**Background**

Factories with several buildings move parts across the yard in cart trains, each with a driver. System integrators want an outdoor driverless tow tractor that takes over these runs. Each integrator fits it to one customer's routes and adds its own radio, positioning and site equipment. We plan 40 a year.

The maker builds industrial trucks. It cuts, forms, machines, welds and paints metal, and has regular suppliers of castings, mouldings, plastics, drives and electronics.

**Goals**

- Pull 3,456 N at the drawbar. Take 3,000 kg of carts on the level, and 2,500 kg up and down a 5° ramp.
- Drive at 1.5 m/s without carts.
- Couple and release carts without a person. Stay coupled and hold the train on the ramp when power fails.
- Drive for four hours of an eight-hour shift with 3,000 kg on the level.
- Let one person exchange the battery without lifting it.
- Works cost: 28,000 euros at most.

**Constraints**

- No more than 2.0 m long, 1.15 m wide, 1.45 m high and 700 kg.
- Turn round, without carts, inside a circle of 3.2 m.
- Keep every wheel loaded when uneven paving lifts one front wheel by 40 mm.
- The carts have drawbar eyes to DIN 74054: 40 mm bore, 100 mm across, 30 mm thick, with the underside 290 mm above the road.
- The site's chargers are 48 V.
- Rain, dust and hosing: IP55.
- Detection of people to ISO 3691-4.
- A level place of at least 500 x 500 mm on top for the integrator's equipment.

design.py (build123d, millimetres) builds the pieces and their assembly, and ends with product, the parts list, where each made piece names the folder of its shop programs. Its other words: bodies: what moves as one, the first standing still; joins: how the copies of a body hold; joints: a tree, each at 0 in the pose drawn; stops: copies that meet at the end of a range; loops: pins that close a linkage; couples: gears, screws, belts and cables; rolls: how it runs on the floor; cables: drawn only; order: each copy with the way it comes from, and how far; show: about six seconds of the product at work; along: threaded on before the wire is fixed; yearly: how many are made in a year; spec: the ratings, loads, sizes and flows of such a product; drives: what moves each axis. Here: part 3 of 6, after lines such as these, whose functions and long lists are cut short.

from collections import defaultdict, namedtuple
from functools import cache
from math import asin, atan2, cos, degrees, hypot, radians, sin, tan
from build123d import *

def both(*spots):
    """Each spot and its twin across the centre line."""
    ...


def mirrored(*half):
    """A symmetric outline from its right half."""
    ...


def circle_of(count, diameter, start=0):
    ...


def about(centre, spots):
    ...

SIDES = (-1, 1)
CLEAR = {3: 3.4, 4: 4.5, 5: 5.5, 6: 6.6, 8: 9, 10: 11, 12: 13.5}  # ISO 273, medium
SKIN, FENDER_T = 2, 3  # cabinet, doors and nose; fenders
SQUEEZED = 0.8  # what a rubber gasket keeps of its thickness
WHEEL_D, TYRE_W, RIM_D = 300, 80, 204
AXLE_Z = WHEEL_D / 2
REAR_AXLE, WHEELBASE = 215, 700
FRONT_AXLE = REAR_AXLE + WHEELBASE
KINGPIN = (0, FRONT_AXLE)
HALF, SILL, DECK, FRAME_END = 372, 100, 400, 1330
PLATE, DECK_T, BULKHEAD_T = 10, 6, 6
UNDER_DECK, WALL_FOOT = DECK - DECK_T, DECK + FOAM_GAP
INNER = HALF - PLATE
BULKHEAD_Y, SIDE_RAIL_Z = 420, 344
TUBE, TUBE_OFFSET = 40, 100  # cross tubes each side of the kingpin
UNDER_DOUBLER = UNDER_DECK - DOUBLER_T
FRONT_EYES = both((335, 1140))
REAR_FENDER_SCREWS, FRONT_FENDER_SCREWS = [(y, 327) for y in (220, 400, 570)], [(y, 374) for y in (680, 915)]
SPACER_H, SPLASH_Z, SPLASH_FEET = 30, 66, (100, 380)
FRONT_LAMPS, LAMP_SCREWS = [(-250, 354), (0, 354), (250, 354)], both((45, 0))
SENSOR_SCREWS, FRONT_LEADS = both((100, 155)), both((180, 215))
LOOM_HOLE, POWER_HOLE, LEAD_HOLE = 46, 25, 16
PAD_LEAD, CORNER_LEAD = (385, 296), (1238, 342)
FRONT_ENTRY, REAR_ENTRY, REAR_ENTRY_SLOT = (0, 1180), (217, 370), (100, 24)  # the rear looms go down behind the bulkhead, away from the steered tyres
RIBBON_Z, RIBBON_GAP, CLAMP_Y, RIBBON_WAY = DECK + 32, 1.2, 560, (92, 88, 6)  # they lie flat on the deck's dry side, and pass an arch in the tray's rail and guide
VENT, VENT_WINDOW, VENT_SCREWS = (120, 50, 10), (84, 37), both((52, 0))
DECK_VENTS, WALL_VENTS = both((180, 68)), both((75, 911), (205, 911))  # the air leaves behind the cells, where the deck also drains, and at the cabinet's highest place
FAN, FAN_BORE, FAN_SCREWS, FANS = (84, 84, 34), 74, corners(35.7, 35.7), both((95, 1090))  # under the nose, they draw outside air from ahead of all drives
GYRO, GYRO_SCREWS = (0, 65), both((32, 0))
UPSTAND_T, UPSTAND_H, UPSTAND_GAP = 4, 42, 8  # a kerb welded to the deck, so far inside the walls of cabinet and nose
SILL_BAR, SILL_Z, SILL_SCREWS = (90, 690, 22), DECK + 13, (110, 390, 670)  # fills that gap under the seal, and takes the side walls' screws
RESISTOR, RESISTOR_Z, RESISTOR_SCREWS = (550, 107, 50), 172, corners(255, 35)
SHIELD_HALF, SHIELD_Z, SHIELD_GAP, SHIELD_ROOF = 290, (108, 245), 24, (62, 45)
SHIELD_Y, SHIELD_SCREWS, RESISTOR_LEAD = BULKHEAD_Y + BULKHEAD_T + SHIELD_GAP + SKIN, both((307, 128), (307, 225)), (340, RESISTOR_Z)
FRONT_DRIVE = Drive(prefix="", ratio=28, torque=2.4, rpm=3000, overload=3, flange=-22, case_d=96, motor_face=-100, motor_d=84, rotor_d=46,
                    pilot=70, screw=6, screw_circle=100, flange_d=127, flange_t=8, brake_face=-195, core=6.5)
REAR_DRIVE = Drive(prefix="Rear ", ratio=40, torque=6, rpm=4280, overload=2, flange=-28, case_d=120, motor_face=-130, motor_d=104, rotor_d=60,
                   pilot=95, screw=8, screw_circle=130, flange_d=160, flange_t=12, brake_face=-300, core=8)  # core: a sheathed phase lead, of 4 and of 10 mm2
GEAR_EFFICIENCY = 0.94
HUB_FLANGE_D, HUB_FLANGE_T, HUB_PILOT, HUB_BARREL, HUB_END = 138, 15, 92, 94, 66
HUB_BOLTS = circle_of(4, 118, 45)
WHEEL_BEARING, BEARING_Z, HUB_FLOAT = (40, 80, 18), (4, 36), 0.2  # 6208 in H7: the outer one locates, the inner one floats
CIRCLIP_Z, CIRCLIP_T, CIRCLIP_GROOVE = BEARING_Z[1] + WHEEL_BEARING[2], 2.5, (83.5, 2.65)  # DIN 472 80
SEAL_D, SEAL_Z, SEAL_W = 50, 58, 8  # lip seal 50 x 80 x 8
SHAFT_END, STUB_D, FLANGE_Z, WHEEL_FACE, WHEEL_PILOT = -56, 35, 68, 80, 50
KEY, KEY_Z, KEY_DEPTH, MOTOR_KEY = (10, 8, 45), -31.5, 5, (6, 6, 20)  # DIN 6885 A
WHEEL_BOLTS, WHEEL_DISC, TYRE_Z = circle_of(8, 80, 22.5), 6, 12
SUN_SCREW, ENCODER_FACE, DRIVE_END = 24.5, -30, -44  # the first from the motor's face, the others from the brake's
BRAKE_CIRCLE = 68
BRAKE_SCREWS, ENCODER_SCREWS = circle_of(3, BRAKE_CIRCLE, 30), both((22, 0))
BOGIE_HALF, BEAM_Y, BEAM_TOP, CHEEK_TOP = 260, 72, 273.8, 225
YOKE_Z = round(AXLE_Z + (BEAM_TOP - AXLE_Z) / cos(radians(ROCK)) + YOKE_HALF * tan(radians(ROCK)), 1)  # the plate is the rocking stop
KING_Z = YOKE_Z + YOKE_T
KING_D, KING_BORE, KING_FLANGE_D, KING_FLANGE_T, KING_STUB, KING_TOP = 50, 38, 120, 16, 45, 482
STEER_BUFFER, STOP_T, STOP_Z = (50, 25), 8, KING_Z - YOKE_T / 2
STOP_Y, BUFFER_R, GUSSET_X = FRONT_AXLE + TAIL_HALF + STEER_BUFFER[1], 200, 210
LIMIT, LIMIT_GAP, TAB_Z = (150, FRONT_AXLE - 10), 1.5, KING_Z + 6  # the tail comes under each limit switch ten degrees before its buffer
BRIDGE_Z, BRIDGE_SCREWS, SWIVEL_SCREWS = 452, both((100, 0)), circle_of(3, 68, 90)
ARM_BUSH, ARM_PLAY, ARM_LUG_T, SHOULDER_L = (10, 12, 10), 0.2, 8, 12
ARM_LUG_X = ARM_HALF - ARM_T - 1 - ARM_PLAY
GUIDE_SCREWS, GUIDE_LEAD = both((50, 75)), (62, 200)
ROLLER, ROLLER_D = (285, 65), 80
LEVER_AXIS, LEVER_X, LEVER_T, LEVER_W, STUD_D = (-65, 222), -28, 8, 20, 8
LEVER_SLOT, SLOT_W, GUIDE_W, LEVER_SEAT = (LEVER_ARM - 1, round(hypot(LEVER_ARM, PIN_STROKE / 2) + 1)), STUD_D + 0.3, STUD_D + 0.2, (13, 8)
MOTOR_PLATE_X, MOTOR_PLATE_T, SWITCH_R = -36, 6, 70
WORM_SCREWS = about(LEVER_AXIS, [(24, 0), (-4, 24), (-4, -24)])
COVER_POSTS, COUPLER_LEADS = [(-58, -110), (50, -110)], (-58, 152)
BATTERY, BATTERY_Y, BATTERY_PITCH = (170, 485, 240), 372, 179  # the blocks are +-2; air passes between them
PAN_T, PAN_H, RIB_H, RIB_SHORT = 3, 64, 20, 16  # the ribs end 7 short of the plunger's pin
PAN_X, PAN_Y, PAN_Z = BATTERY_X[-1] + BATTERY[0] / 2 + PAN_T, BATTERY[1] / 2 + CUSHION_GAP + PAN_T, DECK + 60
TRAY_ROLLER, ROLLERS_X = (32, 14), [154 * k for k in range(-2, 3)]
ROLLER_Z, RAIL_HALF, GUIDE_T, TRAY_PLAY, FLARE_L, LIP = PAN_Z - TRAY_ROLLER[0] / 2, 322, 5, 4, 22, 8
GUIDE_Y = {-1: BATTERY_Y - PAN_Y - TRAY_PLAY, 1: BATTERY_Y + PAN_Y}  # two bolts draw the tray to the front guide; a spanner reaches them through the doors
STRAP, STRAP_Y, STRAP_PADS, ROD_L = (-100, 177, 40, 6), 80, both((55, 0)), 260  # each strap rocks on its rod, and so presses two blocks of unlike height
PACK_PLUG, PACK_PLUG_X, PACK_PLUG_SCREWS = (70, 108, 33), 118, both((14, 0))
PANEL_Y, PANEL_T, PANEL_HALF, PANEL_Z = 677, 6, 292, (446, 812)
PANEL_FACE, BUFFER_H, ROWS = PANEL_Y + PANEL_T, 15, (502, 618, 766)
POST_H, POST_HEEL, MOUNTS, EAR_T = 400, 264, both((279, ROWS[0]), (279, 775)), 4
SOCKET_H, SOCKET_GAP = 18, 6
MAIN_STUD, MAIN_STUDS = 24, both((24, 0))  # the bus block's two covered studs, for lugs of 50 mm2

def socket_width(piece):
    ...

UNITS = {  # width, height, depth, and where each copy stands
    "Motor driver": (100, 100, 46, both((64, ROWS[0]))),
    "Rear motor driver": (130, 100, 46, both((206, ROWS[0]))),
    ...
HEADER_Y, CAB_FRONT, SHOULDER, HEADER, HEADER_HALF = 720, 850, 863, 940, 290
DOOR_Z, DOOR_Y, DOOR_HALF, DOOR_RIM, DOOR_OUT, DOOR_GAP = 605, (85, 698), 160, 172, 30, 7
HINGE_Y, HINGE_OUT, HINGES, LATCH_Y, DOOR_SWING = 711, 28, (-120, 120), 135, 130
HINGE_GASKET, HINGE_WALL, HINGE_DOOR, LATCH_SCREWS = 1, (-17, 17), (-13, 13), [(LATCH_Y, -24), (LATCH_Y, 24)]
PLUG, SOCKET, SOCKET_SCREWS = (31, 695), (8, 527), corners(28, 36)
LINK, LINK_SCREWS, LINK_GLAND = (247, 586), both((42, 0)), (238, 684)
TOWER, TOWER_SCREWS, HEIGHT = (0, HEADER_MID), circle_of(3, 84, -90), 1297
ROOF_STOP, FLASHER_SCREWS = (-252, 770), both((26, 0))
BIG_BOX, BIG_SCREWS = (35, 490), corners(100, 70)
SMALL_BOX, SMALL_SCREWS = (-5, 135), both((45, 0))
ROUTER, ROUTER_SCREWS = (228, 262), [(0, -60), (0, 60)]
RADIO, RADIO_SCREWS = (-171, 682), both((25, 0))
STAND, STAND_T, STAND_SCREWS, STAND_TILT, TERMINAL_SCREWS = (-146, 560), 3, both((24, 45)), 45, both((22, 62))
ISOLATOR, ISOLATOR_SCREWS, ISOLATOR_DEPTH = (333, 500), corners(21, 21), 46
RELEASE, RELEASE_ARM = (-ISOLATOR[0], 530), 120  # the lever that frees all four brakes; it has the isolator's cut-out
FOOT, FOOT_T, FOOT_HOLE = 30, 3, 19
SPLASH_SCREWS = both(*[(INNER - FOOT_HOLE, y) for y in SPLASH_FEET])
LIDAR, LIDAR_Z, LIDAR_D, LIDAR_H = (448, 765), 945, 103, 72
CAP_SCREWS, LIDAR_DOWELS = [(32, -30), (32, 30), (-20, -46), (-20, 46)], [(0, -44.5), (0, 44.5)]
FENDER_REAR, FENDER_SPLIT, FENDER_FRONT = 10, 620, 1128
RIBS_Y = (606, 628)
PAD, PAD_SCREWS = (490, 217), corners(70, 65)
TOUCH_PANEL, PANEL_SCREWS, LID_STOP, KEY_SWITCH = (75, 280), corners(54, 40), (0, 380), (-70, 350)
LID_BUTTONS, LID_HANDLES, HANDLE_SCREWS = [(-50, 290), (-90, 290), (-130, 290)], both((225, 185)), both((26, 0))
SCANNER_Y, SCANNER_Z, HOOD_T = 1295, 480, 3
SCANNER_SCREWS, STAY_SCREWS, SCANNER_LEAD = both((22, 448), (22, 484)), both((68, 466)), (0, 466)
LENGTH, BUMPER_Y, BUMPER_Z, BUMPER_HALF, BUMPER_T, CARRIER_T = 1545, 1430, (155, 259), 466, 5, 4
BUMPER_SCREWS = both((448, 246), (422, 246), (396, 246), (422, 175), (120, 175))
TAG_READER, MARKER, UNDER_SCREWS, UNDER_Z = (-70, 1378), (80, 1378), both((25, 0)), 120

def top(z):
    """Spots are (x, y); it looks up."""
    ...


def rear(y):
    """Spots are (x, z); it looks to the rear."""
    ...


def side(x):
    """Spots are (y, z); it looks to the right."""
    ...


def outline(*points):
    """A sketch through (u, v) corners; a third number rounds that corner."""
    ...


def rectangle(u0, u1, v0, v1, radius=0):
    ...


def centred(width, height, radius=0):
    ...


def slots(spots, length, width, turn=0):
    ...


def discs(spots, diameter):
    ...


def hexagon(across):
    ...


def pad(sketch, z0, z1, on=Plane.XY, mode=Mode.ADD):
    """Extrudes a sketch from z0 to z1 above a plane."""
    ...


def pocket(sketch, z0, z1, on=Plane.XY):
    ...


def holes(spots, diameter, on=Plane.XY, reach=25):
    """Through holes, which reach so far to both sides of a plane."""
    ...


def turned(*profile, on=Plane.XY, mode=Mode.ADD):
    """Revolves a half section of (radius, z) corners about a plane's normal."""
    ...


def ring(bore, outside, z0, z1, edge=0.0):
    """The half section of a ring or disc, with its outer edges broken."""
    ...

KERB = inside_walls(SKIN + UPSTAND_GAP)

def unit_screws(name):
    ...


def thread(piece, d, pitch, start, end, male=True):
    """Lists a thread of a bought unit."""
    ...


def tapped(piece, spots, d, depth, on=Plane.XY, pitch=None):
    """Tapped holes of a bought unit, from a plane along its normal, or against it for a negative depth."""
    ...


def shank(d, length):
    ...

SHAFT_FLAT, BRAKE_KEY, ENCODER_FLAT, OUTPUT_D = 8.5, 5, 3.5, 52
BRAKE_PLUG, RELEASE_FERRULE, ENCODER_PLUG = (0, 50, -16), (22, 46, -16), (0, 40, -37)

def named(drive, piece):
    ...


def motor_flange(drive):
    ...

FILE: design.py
def motor_screws(drive):
    return circle_of(4, drive.screw_circle, 22.5)


def motor_plugs(drive):
    """The signal socket, then a keyed single-pole socket for each phase, in a row along the motor."""
    pitch, last = 2 * drive.core + 6, drive.motor_face - drive.flange_t - 18
    return [(0, drive.motor_d / 2 + 16, last - k * pitch) for k in (3, 2, 1, 0)]


@cache
def make_reducer_case(drive):
    piece, face, R, r = named(drive, "reducer case"), drive.motor_face, drive.case_d / 2, drive.motor_d / 2
    pilot, bore, flange = WHEEL_BEARING[1] / 2 - 0.04, OUTPUT_D / 2 + 0.2, HUB_FLANGE_D / 2
    with BuildPart() as case:
        turned((bore, -6), (pilot, -6), (pilot, -PLATE), (flange, -PLATE), (flange, drive.flange), (R, drive.flange), (R, face + 18), (r, face + 18), (r, face), (bore, face))
        pad(motor_flange(drive), face, face + 14)
        turned((0, -30), (R - 10, -30), (R - 10, face + 32), (16, face + 32), (16, face + 4), (drive.pilot / 2, face + 4), (drive.pilot / 2, face), (0, face), mode=Mode.SUBTRACT)
        tapped(piece, HUB_BOLTS, 10, max(PLATE + drive.flange, -14), top(-PLATE))
        tapped(piece, [(0, face + SUN_SCREW)], 8, R - 15, rear(R))  # a plug shuts the way to the sun's set screw
        tapped(piece, motor_screws(drive), drive.screw, 14, top(face))
    return case.part


@cache
def make_reducer_carrier(drive):
    R, r, end = drive.case_d / 2 - 11, OUTPUT_D / 2, drive.motor_face + 38
    with BuildPart() as carrier:
        turned((STUB_D / 2, -8), (r, -8), (r, -30.2), (R, -30.2), (R, end), (0, end), (0, SHAFT_END - 2), (STUB_D / 2, SHAFT_END - 2))
        pocket(rectangle(-KEY[0] / 2, KEY[0] / 2, 0, STUB_D / 2 + 3.3), SHAFT_END, 0)
    return carrier.part


@cache
def make_reducer_sun(drive):
    face = top(drive.motor_face)
    with BuildPart() as sun:
        turned((0, 37.8), (10, 37.8), (10, 35), (15.9, 35), (15.9, 5), (9.5, 5), (9.5, 30), (0, 30), on=face)
        pocket(rectangle(-MOTOR_KEY[0] / 2, MOTOR_KEY[0] / 2, -12.3, 0), 0, 30, face)
        tapped(named(drive, "reducer sun"), [(0, drive.motor_face + SUN_SCREW)], 5, 7, rear(16))
    return sun.part


def socket(end, diameter, length):
    """A round keyed socket that looks along +y."""
    pad(discs([(end[0], end[2])], diameter), -end[1], length - end[1], rear(0))


@cache
def make_motor_stator(drive):
    face, back, r, pilot, gap = drive.motor_face, drive.brake_face, drive.motor_d / 2, drive.pilot / 2 - 0.02, drive.rotor_d / 2 + 0.5
    with BuildPart() as stator:
        turned((0, face + 3), (pilot, face + 3), (pilot, face), (r, face), (r, back), (0, back))
        pad(motor_flange(drive), face - drive.flange_t, face)
        for k, end in enumerate(motor_plugs(drive)):
            socket(end, 2 * drive.core + 2 if k else 12, 20)
        turned((0, face + 10), (9.55, face + 10), (9.55, face - 12.9), (gap, face - 12.9), (gap, back + 12.9), (7.05, back + 12.9), (7.05, back), (0, back), mode=Mode.SUBTRACT)
        holes(motor_screws(drive), CLEAR[drive.screw], top(face), drive.flange_t + 1)
        tapped(named(drive, "motor stator"), circle_of(6, BRAKE_CIRCLE) if drive is REAR_DRIVE else BRAKE_SCREWS, 4, 12, top(back))
    return stator.part


@cache
def make_motor_rotor(drive):
    face, back, r = drive.motor_face, drive.brake_face, drive.rotor_d / 2
    end = back + DRIVE_END + 3
    with BuildPart() as rotor:
        turned((0, face + 29), (9.5, face + 29), (9.5, face - 13), (r, face - 13), (r, back + 13), (7, back + 13), (7, back - 17), (4, back - 17), (4, end), (0, end))
        pocket(rectangle(-9, 9, SHAFT_FLAT, 10), face + 5, face + 30)
        pad(slots([(0, face + 17)], MOTOR_KEY[2], MOTOR_KEY[0], 90), 12 - MOTOR_KEY[1], 12, rear(0))  # its key
        pad(slots([(0, back - 7)], 14, BRAKE_KEY, 90), 4, 9, rear(0))
        pocket(rectangle(-4, 4, ENCODER_FLAT, 5), end, back + ENCODER_FACE + 4)
    return rotor.part


@cache
def make_brake_body(drive):
    """z = 0 on the motor's rear face. A Bowden cable in the ferrule turns its release cam, which springs back when the cable is let go."""
    with BuildPart() as brake:
        turned((26, 0), (40, 0), (40, ENCODER_FACE), (10, ENCODER_FACE), (10, -9.2), (26, -9.2))
        socket(BRAKE_PLUG, 10, 14)
        socket(RELEASE_FERRULE, 9, 18)
        holes(BRAKE_SCREWS, CLEAR[4], top(ENCODER_FACE), 31)
        tapped(named(drive, "brake body"), ENCODER_SCREWS, 3, 9, top(ENCODER_FACE))
    return brake.part


@cache
def make_brake_disc():
    with BuildPart() as disc:
        turned(*ring(14, 50, -9, -0.5))
        pocket(rectangle(-BRAKE_KEY / 2, BRAKE_KEY / 2, -9.3, 0), ENCODER_FACE, 0)
    return disc.part


@cache
def make_encoder_case():
    with BuildPart() as case:
        turned((16, ENCODER_FACE), (27, ENCODER_FACE), (27, DRIVE_END), (0, DRIVE_END), (0, DRIVE_END + 2), (16, DRIVE_END + 2))
        socket(ENCODER_PLUG, 10, 16)
        holes(ENCODER_SCREWS, CLEAR[3], top(DRIVE_END))
    return case.part


@cache
def make_encoder_disc():
    with BuildPart() as disc:
        turned(*ring(7.96, 31, DRIVE_END + 3, ENCODER_FACE - 2))
        pad(rectangle(-4, 4, ENCODER_FLAT, 5), DRIVE_END + 3, ENCODER_FACE - 2)  # its plastic hub grips the shaft and its flat
    return disc.part


@cache
def make_wheel_rim():
    r, face, out = RIM_D / 2, WHEEL_FACE + WHEEL_DISC, TYRE_Z + TYRE_W
    with BuildPart() as rim:
        turned((WHEEL_PILOT / 2 + 0.1, WHEEL_FACE), (62, WHEEL_FACE), (80, WHEEL_FACE - 14), (r - 5, WHEEL_FACE - 14), (r - 5, TYRE_Z + 2), (r + 6, TYRE_Z + 2),
               (r + 6, TYRE_Z + 6), (r, TYRE_Z + 6), (r, out - 6), (r + 6, out - 6), (r + 6, out - 2), (r - 5, out - 2), (r - 5, face - 14), (82, face - 14),
               (64, face), (WHEEL_PILOT / 2 + 0.1, face))
        holes(WHEEL_BOLTS, CLEAR[8], top(WHEEL_FACE))
    return rim.part


@cache
def make_tyre():
    r, R, z0, z1 = RIM_D / 2, WHEEL_D / 2, TYRE_Z, TYRE_Z + TYRE_W
    grooves = [p for z in (z0 + 24, z0 + 40, z0 + 56) for p in ((R, z - 2.5), (R - 5, z - 1.5), (R - 5, z + 1.5), (R, z + 2.5))]
    with BuildPart() as tyre:
        turned((r, z0 + 6), (r + 6, z0 + 6), (r + 6, z0 + 2), (r + 16, z0), (R, z0, 14), *grooves, (R, z1, 14), (r + 16, z1), (r + 6, z1 - 2), (r + 6, z1 - 6), (r, z1 - 6))
    return tyre.part


# ---------------------------------------------------------------- other bought units; z = 0 on the face that carries them
def housing(piece, width, height, depth, screws, d, radius=3, deep=None):
    """The common case of a unit: a block with tapped holes in its back."""
    pad(centred(width, height, radius), 0, depth)
    tapped(piece, screws, d, deep or 3 * d)


def soften(part, radius):
    fillet(part.faces().filter_by(Plane.XY).sort_by(Axis.Z)[-1].outer_wire().edges(), radius)


SWIVEL_PLUG, HUB_SCREW, SWIVEL_BORE = (0, 55, 12), 27.5, KING_STUB + 6


@cache
def make_swivel_encoder_case():
    with BuildPart() as case:
        turned(*ring(SWIVEL_BORE, 84, 0, 24, 1))
        socket(SWIVEL_PLUG, 12, 16)
        tapped("Swivel encoder case", SWIVEL_SCREWS, 4, 10)
    return case.part


@cache
def make_swivel_encoder_hub():
    r, neck = KING_STUB / 2, SWIVEL_BORE / 2 - 0.1
    with BuildPart() as hub:
        turned((r, 0.5), (neck, 0.5), (neck, 24.1), (r + 6, 24.1), (r + 6, 31), (r, 31))
        tapped("Swivel encoder hub", [(0, HUB_SCREW)], 4, 7, rear(r + 6))
    return hub.part


@cache
def make_proximity_switch():
    """M8 x 1; z = 0 at its sensing face."""
    thread("Proximity switch", 8, 1, (0, 0, 0), (0, 0, 28))
    with BuildPart() as switch:
        turned((0, 0), (4, 0), (4, 28), (3, 30), (3, 32), (0, 32))
    return switch.part


@cache
def make_roller_stud():
    thread("Roller stud", 8, 1.25, (0, 0, 0), (0, 0, -16))
    with BuildPart() as stud:
        turned(*shank(8, 16), (9, 0), (9, 4), (6, 4), (6, 29), (9, 29), (9, 32), (0, 32))
    return stud.part


@cache
def make_guard_roller():
    with BuildPart() as roller:
        turned((6.05, 4.1), (14, 4.1), (16, 8), (26, 8), (28, 4.1), (ROLLER_D / 2, 4.1, 6), (ROLLER_D / 2, 28.9, 6), (28, 28.9), (26, 25), (16, 25), (14, 28.9), (6.05, 28.9))
    return roller.part


@cache
def make_guide_sensor():
    with BuildPart() as sensor:
        housing("Guide sensor", 240, 40, 28, both((GUIDE_SCREWS[1][0], 0)), 5)
        soften(sensor, 2)
    return sensor.part


WORM_CAN = (-13, 90, -25)


@cache
def make_worm_gearmotor():
    with BuildPart() as motor:
        pad(rectangle(-31, 31, -31, 31, 8), -44, 0)
        pad(discs([(0, 0)], 20), 0, MOTOR_PLATE_T)
        socket(WORM_CAN, 38, 62)
        turned((0, MOTOR_PLATE_T), (7.05, MOTOR_PLATE_T), (7.05, -11.9), (20, -11.9), (20, -30.1), (0, -30.1), mode=Mode.SUBTRACT)
        tapped("Worm gearmotor", about([-c for c in LEVER_AXIS], WORM_SCREWS), 5, -10)
    return motor.part


@cache
def make_worm_wheel_shaft():
    """z = 0 where the lever seats."""
    case = MOTOR_PLATE_X - LEVER_X
    thread("Worm wheel shaft", 8, 1.25, (0, 0, LEVER_T - 0.5), (0, 0, LEVER_T + 11))
    with BuildPart() as shaft:
        turned((0, case - 30), (19.5, case - 30), (19.5, case - 12), (7, case - 12), (7, 0), (3.9, 0), (3.9, LEVER_T - 0.5), (4, LEVER_T - 0.5), (4, LEVER_T + 11), (0, LEVER_T + 11))
        pad(slots([(0, 0)], LEVER_SEAT[0] - 0.04, LEVER_SEAT[1] - 0.04), 0, LEVER_T - 0.5)
    return shaft.part


POLE, POLE_D, CLAMP_D = (50, -205, BATTERY[2] + 18), 18, 34


@cache
def make_battery():
    w, l, h = BATTERY
    with BuildPart() as battery:
        pad(rectangle(-w / 2 + 2, w / 2 - 2, -l / 2, l / 2, 8), 0, h - 25)
        chamfer(battery.edges().group_by(Axis.Z)[0], 3)
        pad(rectangle(-w / 2, w / 2, -l / 2, l / 2, 8), h - 25, h)
        pad(discs(both(POLE[:2]), POLE_D), h, POLE[2])
    return battery.part


@cache
def make_pole_clamp():  # its boot covers pole and lug
    with BuildPart() as clamp:
        turned((POLE_D / 2, 0), (CLAMP_D / 2, 0), (CLAMP_D / 2, 30, 6), (0, 30), (0, 19), (POLE_D / 2, 19))
    return clamp.part


@cache
def make_main_fuse():  # sits on the pack's plus pole
    with BuildPart() as fuse:
        pad(rectangle(-20, 20, -20, 60, 6), 0, 36)
        soften(fuse, 3)
        pocket(discs([(0, 0)], POLE_D), 0, 19)
    return fuse.part


@cache
def make_battery_plug(s):
    """The pack's half (-1), screwed to a strap at y = 0, or the tractor's half (1); their hidden tongues are left out."""
    width, length, high = PACK_PLUG
    with BuildPart() as half:
        if s < 0:
            pad(rectangle(-width / 2, width / 2, 28 - length, 28, 3), 0, high)
            holes(PACK_PLUG_SCREWS, CLEAR[6], reach=high)
            pocket(discs(PACK_PLUG_SCREWS, 11), high - 8, high)
        else:
            pad(rectangle(-width / 2, width / 2, 28, length, 3), 0, high)
    return half.part


@cache
def make_pack_handle():
    with BuildPart() as handle:
        pad(outline(*mirrored((STRAP_Y + 6, 0), (STRAP_Y + 6, 38, 20)), *mirrored((STRAP_Y - 6, 0), (STRAP_Y - 6, 30, 10))[::-1]), -6, 6, side(0))
        tapped("Pack handle", [(0, -STRAP_Y), (0, STRAP_Y)], 6, 10)
    return handle.part


@cache
def make_track_stud():
    """z = 0 on the rail."""
    thread("Track stud", 10, 1.5, (0, 0, 0), (0, 0, -9))
    end = TRAY_ROLLER[1] + 1
    with BuildPart() as stud:
        turned(*shank(10, 9), (10, 0), (10, 1), (7, 1), (7, end - 1), (10, end - 1), (10, end), (0, end))
        pocket(hexagon(6), end - 5, end)
    return stud.part

@cache
def make_track_roller():
    r, end = TRAY_ROLLER[0] / 2, TRAY_ROLLER[1] + 0.5
    with BuildPart() as roller:
        turned((7.05, 1.1), (10.1, 1.1), (10.1, 0.5), (r - 0.5, 0.5), (r, 1), (r, end - 0.5), (r - 0.5, end), (10.1, end), (10.1, end - 0.6), (7.05, end - 0.6))
    return roller.part


@cache
def make_plunger_body():
    """z = 0 on the guide's inner face."""
    thread("Plunger body", 12, 1.5, (0, 0, 0), (0, 0, 22))
    with BuildPart() as body:
        turned((0, 0), (6, 0), (6, 22), (0, 22))
        pad(hexagon(12), 22, 28)
        turned((0, 0), (3.05, 0), (3.05, 7.9), (4.6, 7.9), (4.6, 22), (3.05, 22), (3.05, 28), (0, 28), mode=Mode.SUBTRACT)
    return body.part


@cache
def make_plunger_pin():  # with its knob; its spring is not drawn
    with BuildPart() as pin:
        turned((0, -9), (2.5, -9), (3, -8.5), (3, 8), (4.5, 8), (4.5, 11), (3, 11), (3, 28.1), (7, 28.1), (7, 38), (11.5, 42), (11.5, 48, 3), (0, 48))
    return pin.part


@cache
def make_brake_resistor():
    width, height, depth = RESISTOR
    with BuildPart() as resistor:
        housing("Brake resistor", *RESISTOR, RESISTOR_SCREWS, 6)
        pocket(slots([(0, 12 * k) for k in range(-3, 4)], width - 80, 6), depth - 10, depth)  # cooling fins
    return resistor.part


PLUG_H = 9


@cache
def make_unit(name):
    """A unit on the control plate, with ears for its screws and a row of keyed sockets above and below."""
    w, h, depth, _ = UNITS[name]
    ears = [(-u, v) for u, v in unit_screws(name)]
    with BuildPart() as unit:
        pad(centred(w, h, 3), 0, depth)
        pad(slots([(u - 6 * u / abs(u), v) for u, v in ears], 24, 12), 0, EAR_T)
        holes(ears, CLEAR[4])
        for row in (-1, 0, 1) if name == "Safety controller" else (-1, 1):
            pad(Pos(0, row * (h / 2 - 10)) * centred(w - 10, 14), depth, depth + PLUG_H)
        if name == "Bus block":
            pad(discs(MAIN_STUDS, MAIN_STUD), depth, depth + PLUG_H)
        if name in ("Motor driver", "Rear motor driver", "Brake chopper", "Navigation computer", "Converter 24 V"):  # cooling fins
            pocket(slots([(10 * k, 0) for k in range(1 - w // 20, w // 20)], h - 44, 5, 90), depth - 12, depth)
    return unit.part


@cache
def make_filter_vent():  # louvres on both faces, and a water-repellent mat between them
    with BuildPart() as vent:
        housing("Filter vent", *VENT, VENT_SCREWS, 4, 5, deep=8)
        for z in (0, VENT[2] - 4):
            pocket(slots([(0, 7 * k) for k in range(-2, 3)], VENT_WINDOW[0] - 4, 5), z, z + 4)
    return vent.part


@cache
def make_filter_fan():  # the blades behind its guard and the mat behind its louvres are not drawn
    with BuildPart() as fan:
        housing("Filter fan", *FAN, FAN_SCREWS, 4, 5, deep=10)
        for outside in (FAN_BORE - 2, FAN_BORE - 20):
            turned(*ring(outside - 14, outside, 0, 4), mode=Mode.SUBTRACT)
        pocket(slots([(0, 8 * k) for k in range(-4, 5)], FAN_BORE - 2, 5), FAN[2] - 4, FAN[2])
    return fan.part


@cache
def make_isolator():
    with BuildPart() as switch:
        housing("Isolator", 56, 56, 10, ISOLATOR_SCREWS, 4, 5, deep=8)
        pad(discs([(0, 0)], 44), -ISOLATOR_DEPTH, 0)
        pad(discs([(0, 0)], 42), 10, 16)
        pad(slots([(0, 0)], 42, 12, 90), 16, 32)
    return switch.part


@cache
def make_release_case():  # its drum draws four Bowden cables by 15, against a detent at each end
    with BuildPart() as case:
        housing("Release case", 56, 56, 10, ISOLATOR_SCREWS, 4, 5, deep=8)
        pad(discs([(0, 0)], 44), -ISOLATOR_DEPTH, 0)
        pocket(discs([(0, 0)], 12.1), -30, 10)
        pocket(discs([(0, 0)], 20.2), -30, -9.9)
    return case.part


@cache
def make_release_lever():
    with BuildPart() as lever:
        turned((0, -29.9), (10, -29.9), (10, -10), (6, -10), (6, 10.1), (15, 10.1), (15, 26, 2), (0, 26))
        pad(slots([(0, RELEASE_ARM / 2)], RELEASE_ARM + 16, 16, 90), 16, 25)
    return lever.part


@cache
def make_board_socket(piece):  # Micro-Fit 3.0, with its plug
    half = socket_width(piece) / 2
    with BuildPart() as header:
        pad(rectangle(-half, half, -3.7, 3.7), 0, 9.9)
        pad(rectangle(1.4 - half, half - 1.4, -4.1, 4.1), 9.9, SOCKET_H)
        pad(rectangle(-1.7, 1.7, -6.5, -3.7), 6, SOCKET_H - 2)  # latch
    return header.part


@cache
def make_gyro():
    with BuildPart() as gyro:
        pad(rectangle(-40, 40, -20, 20, 4), 0, 4)
        pad(rectangle(-24, 24, -20, 20, 2), 4, 24)
        holes(GYRO_SCREWS, CLEAR[4])
    return gyro.part


@cache
def make_lidar_base():
    with BuildPart() as base:
        turned((0, 0), (LIDAR_D / 2 - 1, 0), (LIDAR_D / 2, 1), (LIDAR_D / 2, 17), (12, 17), (12, 19), (7, 19), (7, 59), (0, 59))
        pad(discs([(0, 9)], 12), 45, 58, rear(0))
        pocket(discs(LIDAR_DOWELS, 4.1), 0, 6)
        tapped("Lidar base", [(0, 0)], 6.35, 9, pitch=1.27)  # 1/4-20 UNC
    return base.part


@cache
def make_lidar_window():
    with BuildPart() as window:
        turned(*ring(LIDAR_D - 6, LIDAR_D - 1, 17, 59))
    return window.part


@cache
def make_lidar_cap():
    with BuildPart() as cap:
        turned((0, 59), (LIDAR_D / 2, 59), (LIDAR_D / 2, LIDAR_H - 2, 3), (30, LIDAR_H), (0, LIDAR_H))
    return cap.part


@cache
def make_lidar_rotor():  # boards, optical frame and two lenses
    with BuildPart() as rotor:
        turned((0, 19.1), (45, 19.1), (45, 22), (13, 22), (13, 55), (43, 55), (43, 57), (0, 57))
        pad(outline(*mirrored((16, -36), (36, -8), (32, 24))), 22, 55)
        pad(discs(both((15, 38.5)), 28), -35, -20, rear(0))
        holes([(0, 0)], 14.1, reach=60)
    return rotor.part


TOWER_STEPS = [z - HEADER for z in (1055, 1129, 1203, 1283, HEIGHT)]


@cache
def make_tower_base():
    seam, neck = TOWER_STEPS[:2]
    with BuildPart() as base:
        turned((0, 0), (64, 0), (64, 8), (62, 10), (62, seam - 2), (60.5, seam - 2), (60.5, seam), (62, seam), (62, seam + 30, 120), (52, neck), (0, neck))
        pocket(discs([(0, 62)], 72), -70, -46, rear(0))  # horn of the melody unit
        pad(Pos(0, seam - 14) * centred(34, 18, 2), 50, 63, rear(0))  # flap over its volume control
        tapped("Tower base", TOWER_SCREWS, 5, 14)
    return base.part


@cache
def make_tower_lens(tier):
    z0, z1 = TOWER_STEPS[tier:tier + 2]
    ribs = [p for z in range(z1 - 10, z0 + 8, -9) for p in ((46, z), (47, z - 1), (46, z - 2))]
    with BuildPart() as lens:
        turned((46, z0), (49, z0), (50, z0 + 1), (50, z1 - 1), (49, z1), (0, z1), (0, z1 - 3), (46, z1 - 3), *ribs)
    return lens.part


@cache
def make_tower_cap():
    z0, z1 = TOWER_STEPS[3:]
    with BuildPart() as cap:
        turned((0, z0), (50, z0), (50, z1, 6), (0, z1))
    return cap.part


BARREL = 42


@cache
def make_button_body(piece, collar):
    thread(piece, 22, 1, (0, 0, 0), (0, 0, -14))
    with BuildPart() as body:
        turned((0, -BARREL), (10, -BARREL), (10, -14), (11, -14), (11, 0), (15, 0), (15, collar - 1), (14, collar), (0, collar))
    return body.part


@cache
def make_stop_head():
    with BuildPart() as head:
        turned((0, 16), (12, 16), (12, 24), (19, 27), (20, 47, 4), (0, 48))
    return head.part


@cache
def make_button_cap():
    with BuildPart() as cap:
        turned((0, 9), (11.5, 9), (11.5, 14, 1.5), (0, 14))
    return cap.part


@cache
def make_key_knob():
    with BuildPart() as knob:
        turned(*ring(0, 18, 11, 14))
        pad(outline((-5, 14), (5, 14), (11, 26, 5), (11, 38, 5), (-11, 38, 5), (-11, 26, 5)), -1.5, 1.5, rear(0))
    return knob.part


@cache
def make_button_nut():
    thread("Button nut", 22, 1, (0, 0, 0), (0, 0, 6), male=False)
    with BuildPart() as nut:
        turned(*ring(22, 29, 0, 6, 0.5))
    return nut.part


@cache
def make_flasher():
    with BuildPart() as lamp:
        housing("Flasher", 72, 34, 6, FLASHER_SCREWS, 4, 10, deep=5)
        soften(lamp, 2)
    return lamp.part


@cache
def make_front_lamp(piece):
    with BuildPart() as lamp:
        housing(piece, 130, 50, 20, LAMP_SCREWS, 4, 8)
        soften(lamp, 5)
    return lamp.part


@cache
def make_big_box():
    with BuildPart() as box:
        housing("Equipment box", 262, 196, 92, BIG_SCREWS, 5, 16)
        pocket(rectangle(-127, 127, -94, 94, 12), 18, 92)
    return box.part


@cache
def make_big_box_lid():
    with BuildPart() as lid:
        pad(rectangle(-133, 133, -100, 100, 18), 92, 137)
        soften(lid, 12)
        pocket(rectangle(-127, 127, -94, 94, 12), 92, 128)
    return lid.part


@cache
def make_box_catch():
    with BuildPart() as catch:
        pad(outline((-98, 56), (-106, 60), (-111, 92), (-108, 114), (-100, 114), (-100, 92), (-98, 92)), -13, 13, side(0))
        pocket(rectangle(-7, 7, -115, -104), 88, 116)
    return catch.part


@cache
def make_small_box():
    with BuildPart() as box:
        housing("Switch box", 134, 100, 58, SMALL_SCREWS, 5, 6)
        soften(box, 4)
    return box.part


@cache
def make_box_gland():
    with BuildPart() as gland:
        pad(hexagon(19), 0, 5)
        turned((0, 5), (9, 5), (9, 14, 4), (0, 14))
    return gland.part


@cache
def make_box_knob(width, high):
    with BuildPart() as knob:
        turned((0, 0), (width / 3, 0), (width / 3, high / 2), (width / 2, high / 2), (width / 2, high, 2), (0, high))
    return knob.part


@cache
def make_router():
    with BuildPart() as router:
        housing("Radio router", 148, 208, 30, ROUTER_SCREWS, 5, 14)
        chamfer(router.faces().sort_by(Axis.Z)[0].outer_wire().edges(), 8)
    return router.part


@cache
def make_router_lid():
    with BuildPart() as lid:
        pad(rectangle(-74, 74, -104, 104, 14), 30, 37)
        soften(lid, 4)
        pocket(rectangle(-80, 80, -56, -51), 35, 40)
        pocket(rectangle(8, 16, -110, -80), 33, 40)
    return lid.part


@cache
def make_receiver():
    with BuildPart() as receiver:
        housing("Position receiver", 84, 46, 143, RADIO_SCREWS, 5, 5)
        soften(receiver, 4)
        turned((0, 143), (13, 143), (13, 170), (8, 172), (6, 186), (0, 186))
    return receiver.part


TERMINAL_Y = TERMINAL_SCREWS[0][1]


@cache
def make_terminal():
    with BuildPart() as terminal:
        housing("Roof terminal", 84, 128, 14, about((0, -TERMINAL_Y), TERMINAL_SCREWS), 4, 6, deep=9)
        pocket(rectangle(-35, 35, -52, 54, 2), 12.5, 14)
    return terminal.part


@cache
def make_terminal_screen():
    with BuildPart() as screen:
        pad(rectangle(-35, 35, -52, 54, 2), 12.5, 13.5)
    return screen.part


@cache
def make_charge_socket():
    with BuildPart() as body:
        housing("Charge socket", 82, 102, 10, SOCKET_SCREWS, 4, 8, deep=8)
        pad(discs([(0, 0)], 46), -32, 0)
        pad(rectangle(-36, 36, 44, 51), 10, 16)
        pocket(discs([(0, 0)], 38), -14, 10)
    return body.part


@cache
def make_socket_flap():
    with BuildPart() as flap:
        pad(outline(*mirrored((12, -55, 2), (14, -48), (38, -48, 6), (38, 44))), 10, 16)
        pocket(slots([(0, -6)], 36, 5), 13, 16)
        pocket(slots(both((22, 39)), 12, 4), 12, 16)  # the hinge's knuckles
    return flap.part


@cache
def make_data_link():
    with BuildPart() as link:
        housing("Data link", 124, 62, 42, LINK_SCREWS, 4, 5)
        soften(link, 3)
        pocket(rectangle(-56, 56, -25, 25, 3), 40, 42)
    return link.part


@cache
def make_link_hood():
    """Sits on the link, and sheds the rain that runs down the wall."""
    with BuildPart() as hood:
        pad(outline((31, 0), (63, 0), (60, 14, 8), (37, 42), (31, 42)), -57, 57, side(0))
        pocket(outline((31, 0), (60, 0), (57, 13, 6), (35, 39), (31, 39)), -54, 54, side(0))
    return hood.part


@cache
def make_link_plug():
    with BuildPart() as plug:
        pad(rectangle(-40, -4, -18, 25, 3), 40, 58)
    return plug.part


@cache
def make_link_lens():
    with BuildPart() as lens:
        pad(discs([(26, 9)], 22), 40, 46)
    return lens.part


@cache
def make_charging_pad():
    with BuildPart() as coil:
        housing("Charging pad", 180, 174, 38, PAD_SCREWS, 5, 4)
        soften(coil, 2)
        pad(discs([(0, 0)], POWER_HOLE - 1), -16, 0)
    return coil.part


HINGE_SEAT, DOOR_EDGE = SQUEEZED * HINGE_GASKET, DOOR_Y[1] - HINGE_Y


@cache
def make_hinge_frame():
    """x = 0 on the pin, z = 0 on the side wall."""
    with BuildPart() as leaf:
        pad(outline((-6.5, HINGE_SEAT), (6.5, HINGE_SEAT), (6.5, HINGE_OUT + 6.5, 6.4), (-6.5, HINGE_OUT + 6.5, 6.4)), -25, 25, rear(0))
        pocket(rectangle(-7, 7, -11, 11), HINGE_OUT - 8, HINGE_OUT + 8)
        pad(discs([(0, HINGE_OUT)], 6), -12, 12, rear(0))
        tapped("Hinge frame", [(0, v) for v in HINGE_WALL], 4, 12, top(HINGE_SEAT))
    return leaf.part


@cache
def make_hinge_leaf():
    door = DOOR_EDGE + HINGE_SEAT
    with BuildPart() as leaf:
        pad(discs([(0, HINGE_OUT)], 13), -10.9, 10.9, rear(0))
        pad(rectangle(door, 0, HINGE_OUT - 6, HINGE_OUT), -10.9, 10.9, rear(0))
        pad(rectangle(door, door + 5, 12, HINGE_OUT), -20, 20, rear(0))
        holes([(0, HINGE_OUT)], 6.1, rear(0))
        tapped("Hinge leaf", [(v, 17) for v in HINGE_DOOR], 4, 5, side(door))
    return leaf.part


@cache
def make_frame_gasket():
    with BuildPart() as gasket:
        pad(centred(13, 50), 0, HINGE_GASKET)
        holes([(0, v) for v in HINGE_WALL], CLEAR[4])
    return gasket.part


@cache
def make_leaf_gasket():
    with BuildPart() as gasket:
        pad(rectangle(-20, 20, 12, HINGE_OUT - 2), 0, HINGE_GASKET, side(DOOR_EDGE))
        holes([(v, 17) for v in HINGE_DOOR], CLEAR[4], side(DOOR_EDGE))
    return gasket.part


@cache
def make_latch_case():
    with BuildPart() as case:
        housing("Latch case", 30, 68, 6, about((-LATCH_Y, 0), LATCH_SCREWS), 4, 10, deep=5)
        pad(discs([(0, 0)], 20), 2 - DOOR_OUT, 0)
        holes([(0, 0)], 12.1, reach=40)
    return case.part


CAM_Z = -DOOR_OUT - SKIN


@cache
def make_latch_handle():
    with BuildPart() as handle:
        pad(slots([(0, 0)], 64, 14, 90), 6.1, 11)
        pad(discs([(0, 0)], 12), CAM_Z, 8)
        pad(rectangle(-4, 4, -4, 4), CAM_Z - 2.8, CAM_Z)
        tapped("Latch handle", [(0, 0)], 5, 12, top(CAM_Z - 2.8))
    return handle.part


@cache
def make_latch_cam():
    with BuildPart() as cam:
        pad(rectangle(-42, 10, -10, 10, 2), CAM_Z - 3, CAM_Z)
        pad(outline(*mirrored((10, CAM_Z), (22, CAM_Z - 5.5), (22, CAM_Z - 8.5), (10, CAM_Z - 3))), -42, -20, side(0))  # its ramps draw the door in
        pocket(rectangle(-4, 4, -4, 4), CAM_Z - 3, CAM_Z)
    return cam.part


@cache
def make_touch_panel():
    with BuildPart() as panel:
        housing("Touch panel", 122, 94, 8, PANEL_SCREWS, 4, 5, deep=6)
        pad(rectangle(-45, 45, -32, 32, 2), -28, 0)
        pocket(rectangle(-43, 43, -30, 30), 6.5, 8)
    return panel.part


@cache
def make_touch_screen():
    with BuildPart() as screen:
        pad(rectangle(-43, 43, -30, 30), 6.5, 7.5)
    return screen.part


@cache
def make_lid_handle():
    with BuildPart() as handle:
        housing("Lid handle", 72, 42, 12, HANDLE_SCREWS, 4, 6, deep=9)
        pocket(rectangle(-20, 20, -14, 14, 4), 2, 12)
    return handle.part


@cache
def make_scanner():
    """x across, y up, z forward."""
    with BuildPart() as scanner:
        for v0, v1 in ((-62, -5), (42, 62)):
            pad(outline((-52, 0), (52, 0), (52, -112, 50), (-52, -112, 50)), v0, v1, Plane((0, 0, 0), (1, 0, 0), (0, 1, 0)))
        pad(rectangle(-52, 52, -62, 62), 0, 16)
        tapped("Scanner", about((0, -SCANNER_Z), SCANNER_SCREWS), 5, 14)
    return scanner.part


@cache
def make_scanner_window():
    with BuildPart() as window:
        turned((0, -5), (36, -5), (44, 42), (0, 42), on=Plane((0, 0, 62), (1, 0, 0), (0, 1, 0)))
    return window.part


BUMPER_MID = sum(BUMPER_Z) / 2


@cache
def make_bumper():
    reach = LENGTH - BUMPER_Y - BUMPER_T
    with BuildPart() as bumper:
        pad(outline(*mirrored((BUMPER_HALF, 0), (BUMPER_HALF, reach, 30))), BUMPER_MID - BUMPER_Z[1] + 2, BUMPER_MID - BUMPER_Z[0], rear(0))
        fillet([edge for edge in bumper.edges().filter_by(Axis.Y, reverse=True) if edge.center().Z > 0], 10)
        tapped("Bumper", about((0, -BUMPER_MID), BUMPER_SCREWS), 8, 16)
    return bumper.part


@cache
def make_corner_sensor():
    with BuildPart() as sensor:
        housing("Corner sensor", 26, 76, 30, [(0, -30), (0, 30)], 4)
        pocket(discs([(0, -14), (0, 14)], 18), 28, 30)
    return sensor.part


@cache
def make_floor_sensor(piece, width):
    with BuildPart() as sensor:
        housing(piece, width, 56, 32, UNDER_SCREWS, 4, 5)
        soften(sensor, 3)
    return sensor.part


# ---------------------------------------------------------------- the build, step by step: places, bodies, joins and order
AT, BODIES, JOINS, JOINTS, COUPLES, DRIVES, TYRES = defaultdict(list), {"chassis": []}, [], [], [], [], []
UP, DOWN, AHEAD, ASTERN, RIGHT, LEFT = (0, 0, 1), (0, 0, -1), (0, 1, 0), (0, -1, 0), (1, 0, 0), (-1, 0, 0)
HOME = Plane.XY
SHORT_WAYS = {"clinch": 8, "grommet": 20, "button nut": 50, "nut": 30, "shoulder": 30, "arm bush": 20, "screw": 18, "buffer": 20, "proximity": 40, "latch cam": 20, "gland": 20}


def xyz(vector):
    return [round(c, 4) + 0.0 for c in Vector(vector)]


def at(plane, spot=(0, 0), lift=0.0, out=1):
    """The place at a spot of a plane, lifted along its normal; with out = -1 it looks the other way."""
    return Plane(plane.from_local_coords((*spot, lift)), plane.x_dir * out, plane.z_dir * out)


def each(plane, spots, lift=0.0, out=1):
    return [at(plane, spot, lift, out) for spot in spots]


def twin(plane, thick):
    """Where a flat piece lies that fills the mirror image of its place."""
    flip = lambda v: Vector(-v.X, v.Y, v.Z)
    return Plane(flip(plane.origin + plane.z_dir * thick), flip(plane.x_dir), -flip(plane.z_dir))


def join(how, first, *others):
    JOINS.extend([first, other, how] for other in others)


def hinge(name, on, moves, place, **more):
    JOINTS.append({"name": name, "type": "hinge", "on": on, "moves": moves, "at": xyz(place.origin), "axis": xyz(place.z_dir), **more})


def travel(name):
    """How far a piece or group comes: a screw a little more than its length, other small parts a short way."""
    piece = name.rpartition("-")[0].lower()
    length = piece.rpartition("x")[2]
    if length.isdigit():
        return int(length) + 4
    return next((far for word, far in SHORT_WAYS.items() if word in (piece or name)), 600)


class Group:
    """What is built aside, and the steps that build it. A piece comes from where its place looks, unless a way is given."""

    def __init__(self, name, body="chassis"):
        self.name, self.body, self.steps = name, body, []

    def copy(self, piece, place, body=None):
        AT[piece].append(place.location)
        BODIES.setdefault(body or self.body, []).append(name := f"{piece}-{len(AT[piece])}")
        return name

    def step(self, names, way):
        moves = {"path": [xyz(move) for move in way]} if isinstance(way, list) else {"from": xyz(Vector(way).normalized()), "travel": travel(names[0])}
        self.steps.append({"put": names, **moves})
        return names

    def put(self, piece, place, way=None, body=None):
        return self.step([self.copy(piece, place, body)], way or place.z_dir)[0]

    def many(self, piece, places, way=None, body=None):
        return self.step([self.copy(piece, place, body) for place in places], way or places[0].z_dir)

    def unit(self, place, *parts, way=None):
        """The parts of one bought unit: each a piece, or (piece, body), or (piece, body, place)."""
        parts = [(part,) if isinstance(part, str) else part for part in parts]
        return self.step([self.copy(p[0], p[2] if len(p) > 2 else place, p[1] if len(p) > 1 else None) for p in parts], way or place.z_dir)

    def fit(self, group, way):
        self.steps.append({"group": group.name, "steps": group.steps})
        self.step([f"@{group.name}"], way)

    def mount(self, place, parts, screw, spots, wall, way=None):
        """A unit on a wall, screwed from behind it."""
        names = self.unit(place, *([parts] if isinstance(parts, str) else parts))
        self.many(screw, each(place, spots, -wall, -1), way)
        return names

    def clinch(self, sheet, d, places, way=None):
        join("press", sheet, *self.many(f"Clinch nut M{d}", places, way))

    def grommet(self, piece, wall, place):
        join("snap", self.put(piece, place), wall)

    def button(self, place, *parts):
        self.unit(place, *parts)
        self.put("Button nut", at(place, lift=-SKIN, out=-1))

    def gland(self, d, place):
        self.put(f"Gland M{d}", place)
        self.put(f"Gland nut M{d}", at(place, lift=-SKIN, out=-1))


def brake_place(drive, place):
    """The brake's leads and release cable leave upward at the front, and forward at the rear."""
    back = at(place, lift=drive.brake_face)
    return Plane(back.origin, -back.z_dir.cross(Vector(AHEAD)), back.z_dir) if drive is REAR_DRIVE else back


def wheel_drive(name, drive, place, group, way_in):
    """Gearmotor from inside and hub from outside; four screws draw both onto the plate between them."""
    carrier, wheel, rotor, out = group.body, f"{name} wheel", f"{name} rotor", place.z_dir
    gear, back, brake = Group(f"{name} gearmotor", carrier), at(place, lift=drive.brake_face), brake_place(drive, place)
    _, output, sun = gear.unit(place, named(drive, "reducer case"), (named(drive, "reducer carrier"), wheel), (named(drive, "reducer sun"), rotor))
    stator, shaft = gear.unit(place, named(drive, "motor stator"), (named(drive, "motor rotor"), rotor), way=-out)
    gear.many({6: "Cap screw M6x20", 8: "Cap screw M8x25"}[drive.screw], each(place, motor_screws(drive), drive.motor_face - drive.flange_t, -1))
    radial = lambda r: Plane(place.from_local_coords((0, r, drive.motor_face + SUN_SCREW)), out, UP)
    gear.put("Set screw M5x6", radial(SHAFT_FLAT + 6), [(0, 0, drive.case_d / 2)], rotor)
    gear.put("Set screw M8x8", radial(drive.case_d / 2))
    gear.unit(brake, named(drive, "brake body"), (named(drive, "brake disc"), rotor, back), way=-out)
    gear.many("Cap screw M4x40", each(brake, BRAKE_SCREWS, ENCODER_FACE, -1))
    _, code = gear.unit(brake, "Encoder case", ("Encoder disc", rotor, back), way=-out)
    gear.many("Cap screw M3x20", each(brake, ENCODER_SCREWS, DRIVE_END, -1))
    join("press", shaft, code)
    hub = Group(f"{name} hub", carrier)
    case = hub.put("Hub housing", place)
    outer = hub.unit(at(place, lift=BEARING_Z[1]), "Bearing outer ring", ("Bearing inner ring", wheel))
    join("snap", hub.put("Hub circlip", at(place, lift=CIRCLIP_Z)), case)
    seal = hub.put("Hub seal", at(place, lift=SEAL_Z))
    axle = hub.put("Wheel shaft", place, body=wheel)
    hub.put("Bearing spacer", at(place, lift=BEARING_Z[0] + WHEEL_BEARING[2]), -out, wheel)
    inner = hub.unit(at(place, lift=BEARING_Z[0]), "Bearing outer ring", ("Bearing inner ring", wheel), way=-out)
    hub.put("Shaft locknut", at(place, lift=BEARING_Z[0], out=-1), body=wheel)
    key = hub.put("Key", Plane(place.from_local_coords((0, STUB_D / 2 - KEY_DEPTH, KEY_Z)), out, UP), [(0, 0, 15)], wheel)
    join("press", case, seal)
    join("press", axle, outer[1], inner[1], key)
    group.fit(gear, [-out * 8, Vector(way_in) * 330])
    group.fit(hub, out)
    group.many("Cap screw M10x35", each(place, HUB_BOLTS, HUB_FLANGE_T), [out * 90])
    TYRES.append([wheel, group.unit(place, ("Wheel rim", wheel), ("Tyre", wheel))[1]])
    group.many("Bolt M8x16", each(place, WHEEL_BOLTS, WHEEL_FACE + WHEEL_DISC), body=wheel)
    forward_turn = Plane(place.origin, z_dir=LEFT)
    hinge(wheel, carrier, wheel, forward_turn)
    hinge(rotor, carrier, rotor, forward_turn)
    COUPLES.append({"follows": rotor, "drive": wheel, "ratio": drive.ratio, "between": [sun, output], "unit": True})
    torque = drive.torque * drive.ratio * GEAR_EFFICIENCY
    DRIVES.append({"joint": wheel, "by": [stator, shaft], "rated": int(torque), "peak": int(drive.overload * torque), "speed": round(drive.rpm / drive.ratio * 6), "brake": True})


HAND = {-1: "left", 1: "right"}
REAR_HUBS = {f"rear {HAND[s]}": at(side(s * HALF), (REAR_AXLE, AXLE_Z), out=s) for s in SIDES}
FRONT_HUBS = {f"front {HAND[s]}": at(side(s * BOGIE_HALF), (FRONT_AXLE, AXLE_Z), out=s) for s in SIDES}
TURNED_ROUND = Plane((0, FENDER_REAR + FENDER_FRONT, 0), LEFT, UP)
tractor = Group("tractor")


def welded_fender(end, s):
    """A fender's group, and its crown."""
    hand, rib_y = HAND[s], RIBS_Y[end == "Front"]
    fender, shell = Group(f"{end} {hand} fender"), Group(f"{end} {hand} fender shell")
    crown = shell.put(f"{end} fender {hand}", HOME)
    skirts = [shell.put(f"Fender skirt {hand}", HOME, (s, 0, 0))] if end == "Front" else []
    cap = shell.put(f"Fender cap {HAND[-s]}", TURNED_ROUND, AHEAD) if skirts else shell.put(f"Fender cap {hand}", HOME, ASTERN)
    rib = shell.put("Fender rib", rear(rib_y) if s > 0 else twin(rear(rib_y), FENDER_T), DOWN)
    join("weld", crown, *skirts, cap, rib)
    for skirt in skirts:
        join("weld", skirt, cap, rib)
    fender.fit(shell, UP)
    return fender, crown


# 1. The frame is welded upside down on its deck
frame = Group("frame")
deck = frame.put("Deck", top(UNDER_DECK))
sides = [frame.put("Side plate", side(x), DOWN) for x in (-HALF, INNER)]
tubes = [frame.put("Cross tube", at(side(0), (FRONT_AXLE + s * TUBE_OFFSET, UNDER_DECK - TUBE / 2)), DOWN) for s in SIDES]
for tube in tubes:
    join("weld", tube, deck, *sides)
join("weld", frame.put("Deck doubler", at(top(UNDER_DOUBLER), KINGPIN), DOWN), deck, *tubes)  # bolted to the deck while its outer edge is welded all round; its bore takes no bead
bulkhead = frame.put("Bulkhead", rear(BULKHEAD_Y + BULKHEAD_T), DOWN)
front_plate = frame.put("Front plate", rear(FRAME_END), AHEAD)
for plate in (bulkhead, front_plate, frame.put("Rear plate", rear(PLATE))):
    join("weld", plate, deck, *sides)
join("weld", deck, *sides)
STOP_FACE, LIMITS = rear(STOP_Y), both(LIMIT)
stop_face = at(STOP_FACE, lift=-STOP_T)
for s, plate, place in zip(SIDES, sides, (twin(stop_face, STOP_T), stop_face)):
    stop = frame.put("Stop plate", place, DOWN)
    gusset = frame.put("Stop gusset", side(s * (GUSSET_X + PLATE / 2) - PLATE / 2), DOWN)
    join("weld", stop, deck, gusset, frame.put("Switch tab", at(top(TAB_Z), (s * LIMIT[0], LIMIT[1])), DOWN))
    join("weld", gusset, deck, tubes[1])
    join("weld", plate, *frame.many("Foot", [Plane((s * INNER, y, SPLASH_Z + SKIN + SPACER_H), (-s, 0, 0), (0, s, 0)) for y in SPLASH_FEET], DOWN))
kerbs = [frame.put("Cabinet upstand", at(top(DECK + UPSTAND_H / 2), out=s), UP) for s in SIDES]
join("weld", frame.put("Nose upstand", top(DECK)), deck, *kerbs)  # seam-welded all round, in short runs that alternate
join("weld", *kerbs)
for s, kerb, y in zip(SIDES, kerbs, (sum(SILL_BAR[:2]), 0)):
    join("weld", kerb, deck, frame.put("Sill bar", at(side(s * KERB[1][0]), (y, 0), out=s), UP))
for s in SIDES:
    face = at(rear(GUIDE_Y[s]), out=s)
    rail = frame.put("Battery rail", face, UP)
    guide = frame.put("Tray guide", Plane((0, GUIDE_Y[s], 0), (s, 0, 0), UP), UP)
    join("weld", guide, rail, frame.put("Guide lip", at(side(0), (GUIDE_Y[s] - s * LIP / 2, PAN_Z + PAN_H + 2 + LIP / 2)), UP))
    post = frame.put("Panel post", Plane((s * POST_HEEL, PANEL_Y - BUFFER_H, DECK + POST_H / 2), (s, 0, 0), (0, 0, -s)), UP)
    join("weld", deck, rail, guide, post)
tractor.fit(frame, UP)
LOOM_SEALS = {f"Cable entry {where}": at(top(DECK), spot) for where, spot in zip(("left", "right", "front"), [*both(REAR_ENTRY), FRONT_ENTRY])}
for piece, place in LOOM_SEALS.items():
    tractor.grommet(piece, deck, place)
tractor.grommet("Bulkhead grommet", bulkhead, at(rear(BULKHEAD_Y + BULKHEAD_T), RESISTOR_LEAD, out=-1))
tractor.grommet("Pad grommet", sides[0], at(side(-HALF), PAD_LEAD, out=-1))
for s, plate in zip(SIDES, sides):
    tractor.grommet("Plate grommet", plate, at(side(s * HALF), CORNER_LEAD, out=s))
for spot in FRONT_LEADS:
    tractor.grommet("Plate grommet", front_plate, at(rear(FRAME_END), spot, out=-1))
BUFFERS = tractor.many("Steering buffer", each(STOP_FACE, both((BUFFER_R, STOP_Z))))
tractor.many("Proximity switch", each(top(KING_Z + LIMIT_GAP), LIMITS), DOWN)
tractor.many("Switch nut", each(top(TAB_Z + STOP_T), LIMITS), [(0, 0, 24), (0, -45, 0), (0, 0, -400)])
tractor.many("Hex spacer", each(top(SPLASH_Z + SKIN), SPLASH_SCREWS), DOWN)
tractor.many("Button screw M6x12", each(top(SPLASH_Z + SKIN + SPACER_H + FOOT_T), SPLASH_SCREWS), [(0, 0, 16), (0, -30, 0), (0, 0, -200)])
for place in each(top(UNDER_DECK), DECK_VENTS, out=-1):
    tractor.mount(place, "Filter vent", "Button screw M4x12", VENT_SCREWS, DECK_T)
for place in each(top(UNDER_DECK), FANS, out=-1):
    tractor.mount(place, "Filter fan", "Button screw M4x12", FAN_SCREWS, DECK_T)
FRONT_CLIP, COUPLER_CLIP, ROOF_CLIPS = (-160, 1010), (COUPLER_LEADS[0], 290), [(100, 250), (100, 560)]
join("glue", deck, tractor.put("Loom clip", at(top(DECK), FRONT_CLIP)), tractor.put("Loom clip", at(top(UNDER_DECK), COUPLER_CLIP, out=-1)))
join("glue", deck, *tractor.many("Ribbon clamp", each(top(DECK), both((REAR_ENTRY[0], CLAMP_Y)))))

# 2. Fittings of the front plate, front fenders, brake resistor, and the rear drives with their wheels
FRONT_FACE = rear(FRAME_END)
for spot in FRONT_LAMPS:
    tractor.mount(at(FRONT_FACE, spot, out=-1), "Turn lamp" if spot[0] else "Running lamp", "Cap screw M4x20", LAMP_SCREWS, PLATE)
for spot in FRONT_EYES:
    tractor.put("Eye bolt", at(top(DECK), spot))
    tractor.put("Nut M12", at(top(UNDER_DECK), spot, out=-1))
for s in SIDES:
    fender, crown = welded_fender("Front", s)
    fender.clinch(crown, 6, each(side(s * (HALF + FENDER_T)), FRONT_FENDER_SCREWS, out=s))
    tractor.fit(fender, (s, 0, 0))
    tractor.many("Cap screw M6x20", each(side(s * INNER), FRONT_FENDER_SCREWS, out=-s))
resistor = Group("brake resistor")
resistor.put("Heat shield", HOME)
resistor.mount(at(rear(SHIELD_Y), (0, RESISTOR_Z), out=-1), "Brake resistor", "Button screw M6x12", RESISTOR_SCREWS, SKIN)
tractor.fit(resistor, [(0, 10, 0), (0, 0, -300)])
tractor.many("Button screw M6x8", each(rear(SHIELD_Y - SHIELD_GAP), SHIELD_SCREWS, out=-1))
for name, place in REAR_HUBS.items():
    wheel_drive(name, REAR_DRIVE, place, tractor, DOWN)

# 3. Bogie, yoke and kingpin
bogie, box = Group("bogie", "bogie"), Group("bogie frame", "bogie")
beams = [box.put("Bogie beam", at(rear(FRONT_AXLE + s * BEAM_Y), out=-s)) for s in SIDES]
for s in SIDES:
    join("weld", box.put("Bogie cheek", at(side(s * (BOGIE_HALF - PLATE)), (FRONT_AXLE, 0), out=s)), *beams)
BEAM_FACE = rear(FRONT_AXLE + BEAM_Y + PLATE)
join("weld", beams[1], *box.many("Arm lug", [at(side(x), (BEAM_FACE.origin.Y, 0)) for x in (-ARM_LUG_X, ARM_LUG_X - ARM_LUG_T)], AHEAD))
bogie.fit(box, UP)
for s, beam in zip(SIDES, beams):
    join("press", beam, bogie.put("Rocking bush", at(rear(FRONT_AXLE + s * (BEAM_Y + PLATE)), (0, AXLE_Z), out=-s)))
bogie.grommet("Plate grommet", beams[1], at(rear(FRONT_AXLE + BEAM_Y + PLATE), (-GUIDE_LEAD[0], GUIDE_LEAD[1]), out=-1))

for name, place in FRONT_HUBS.items():
    wheel_drive(name, FRONT_DRIVE, place, bogie, UP)
swivel, yoke = Group("swivel", "yoke"), Group("yoke", "yoke")
YOKE = yoke.put("Yoke plate", at(top(YOKE_Z), KINGPIN))
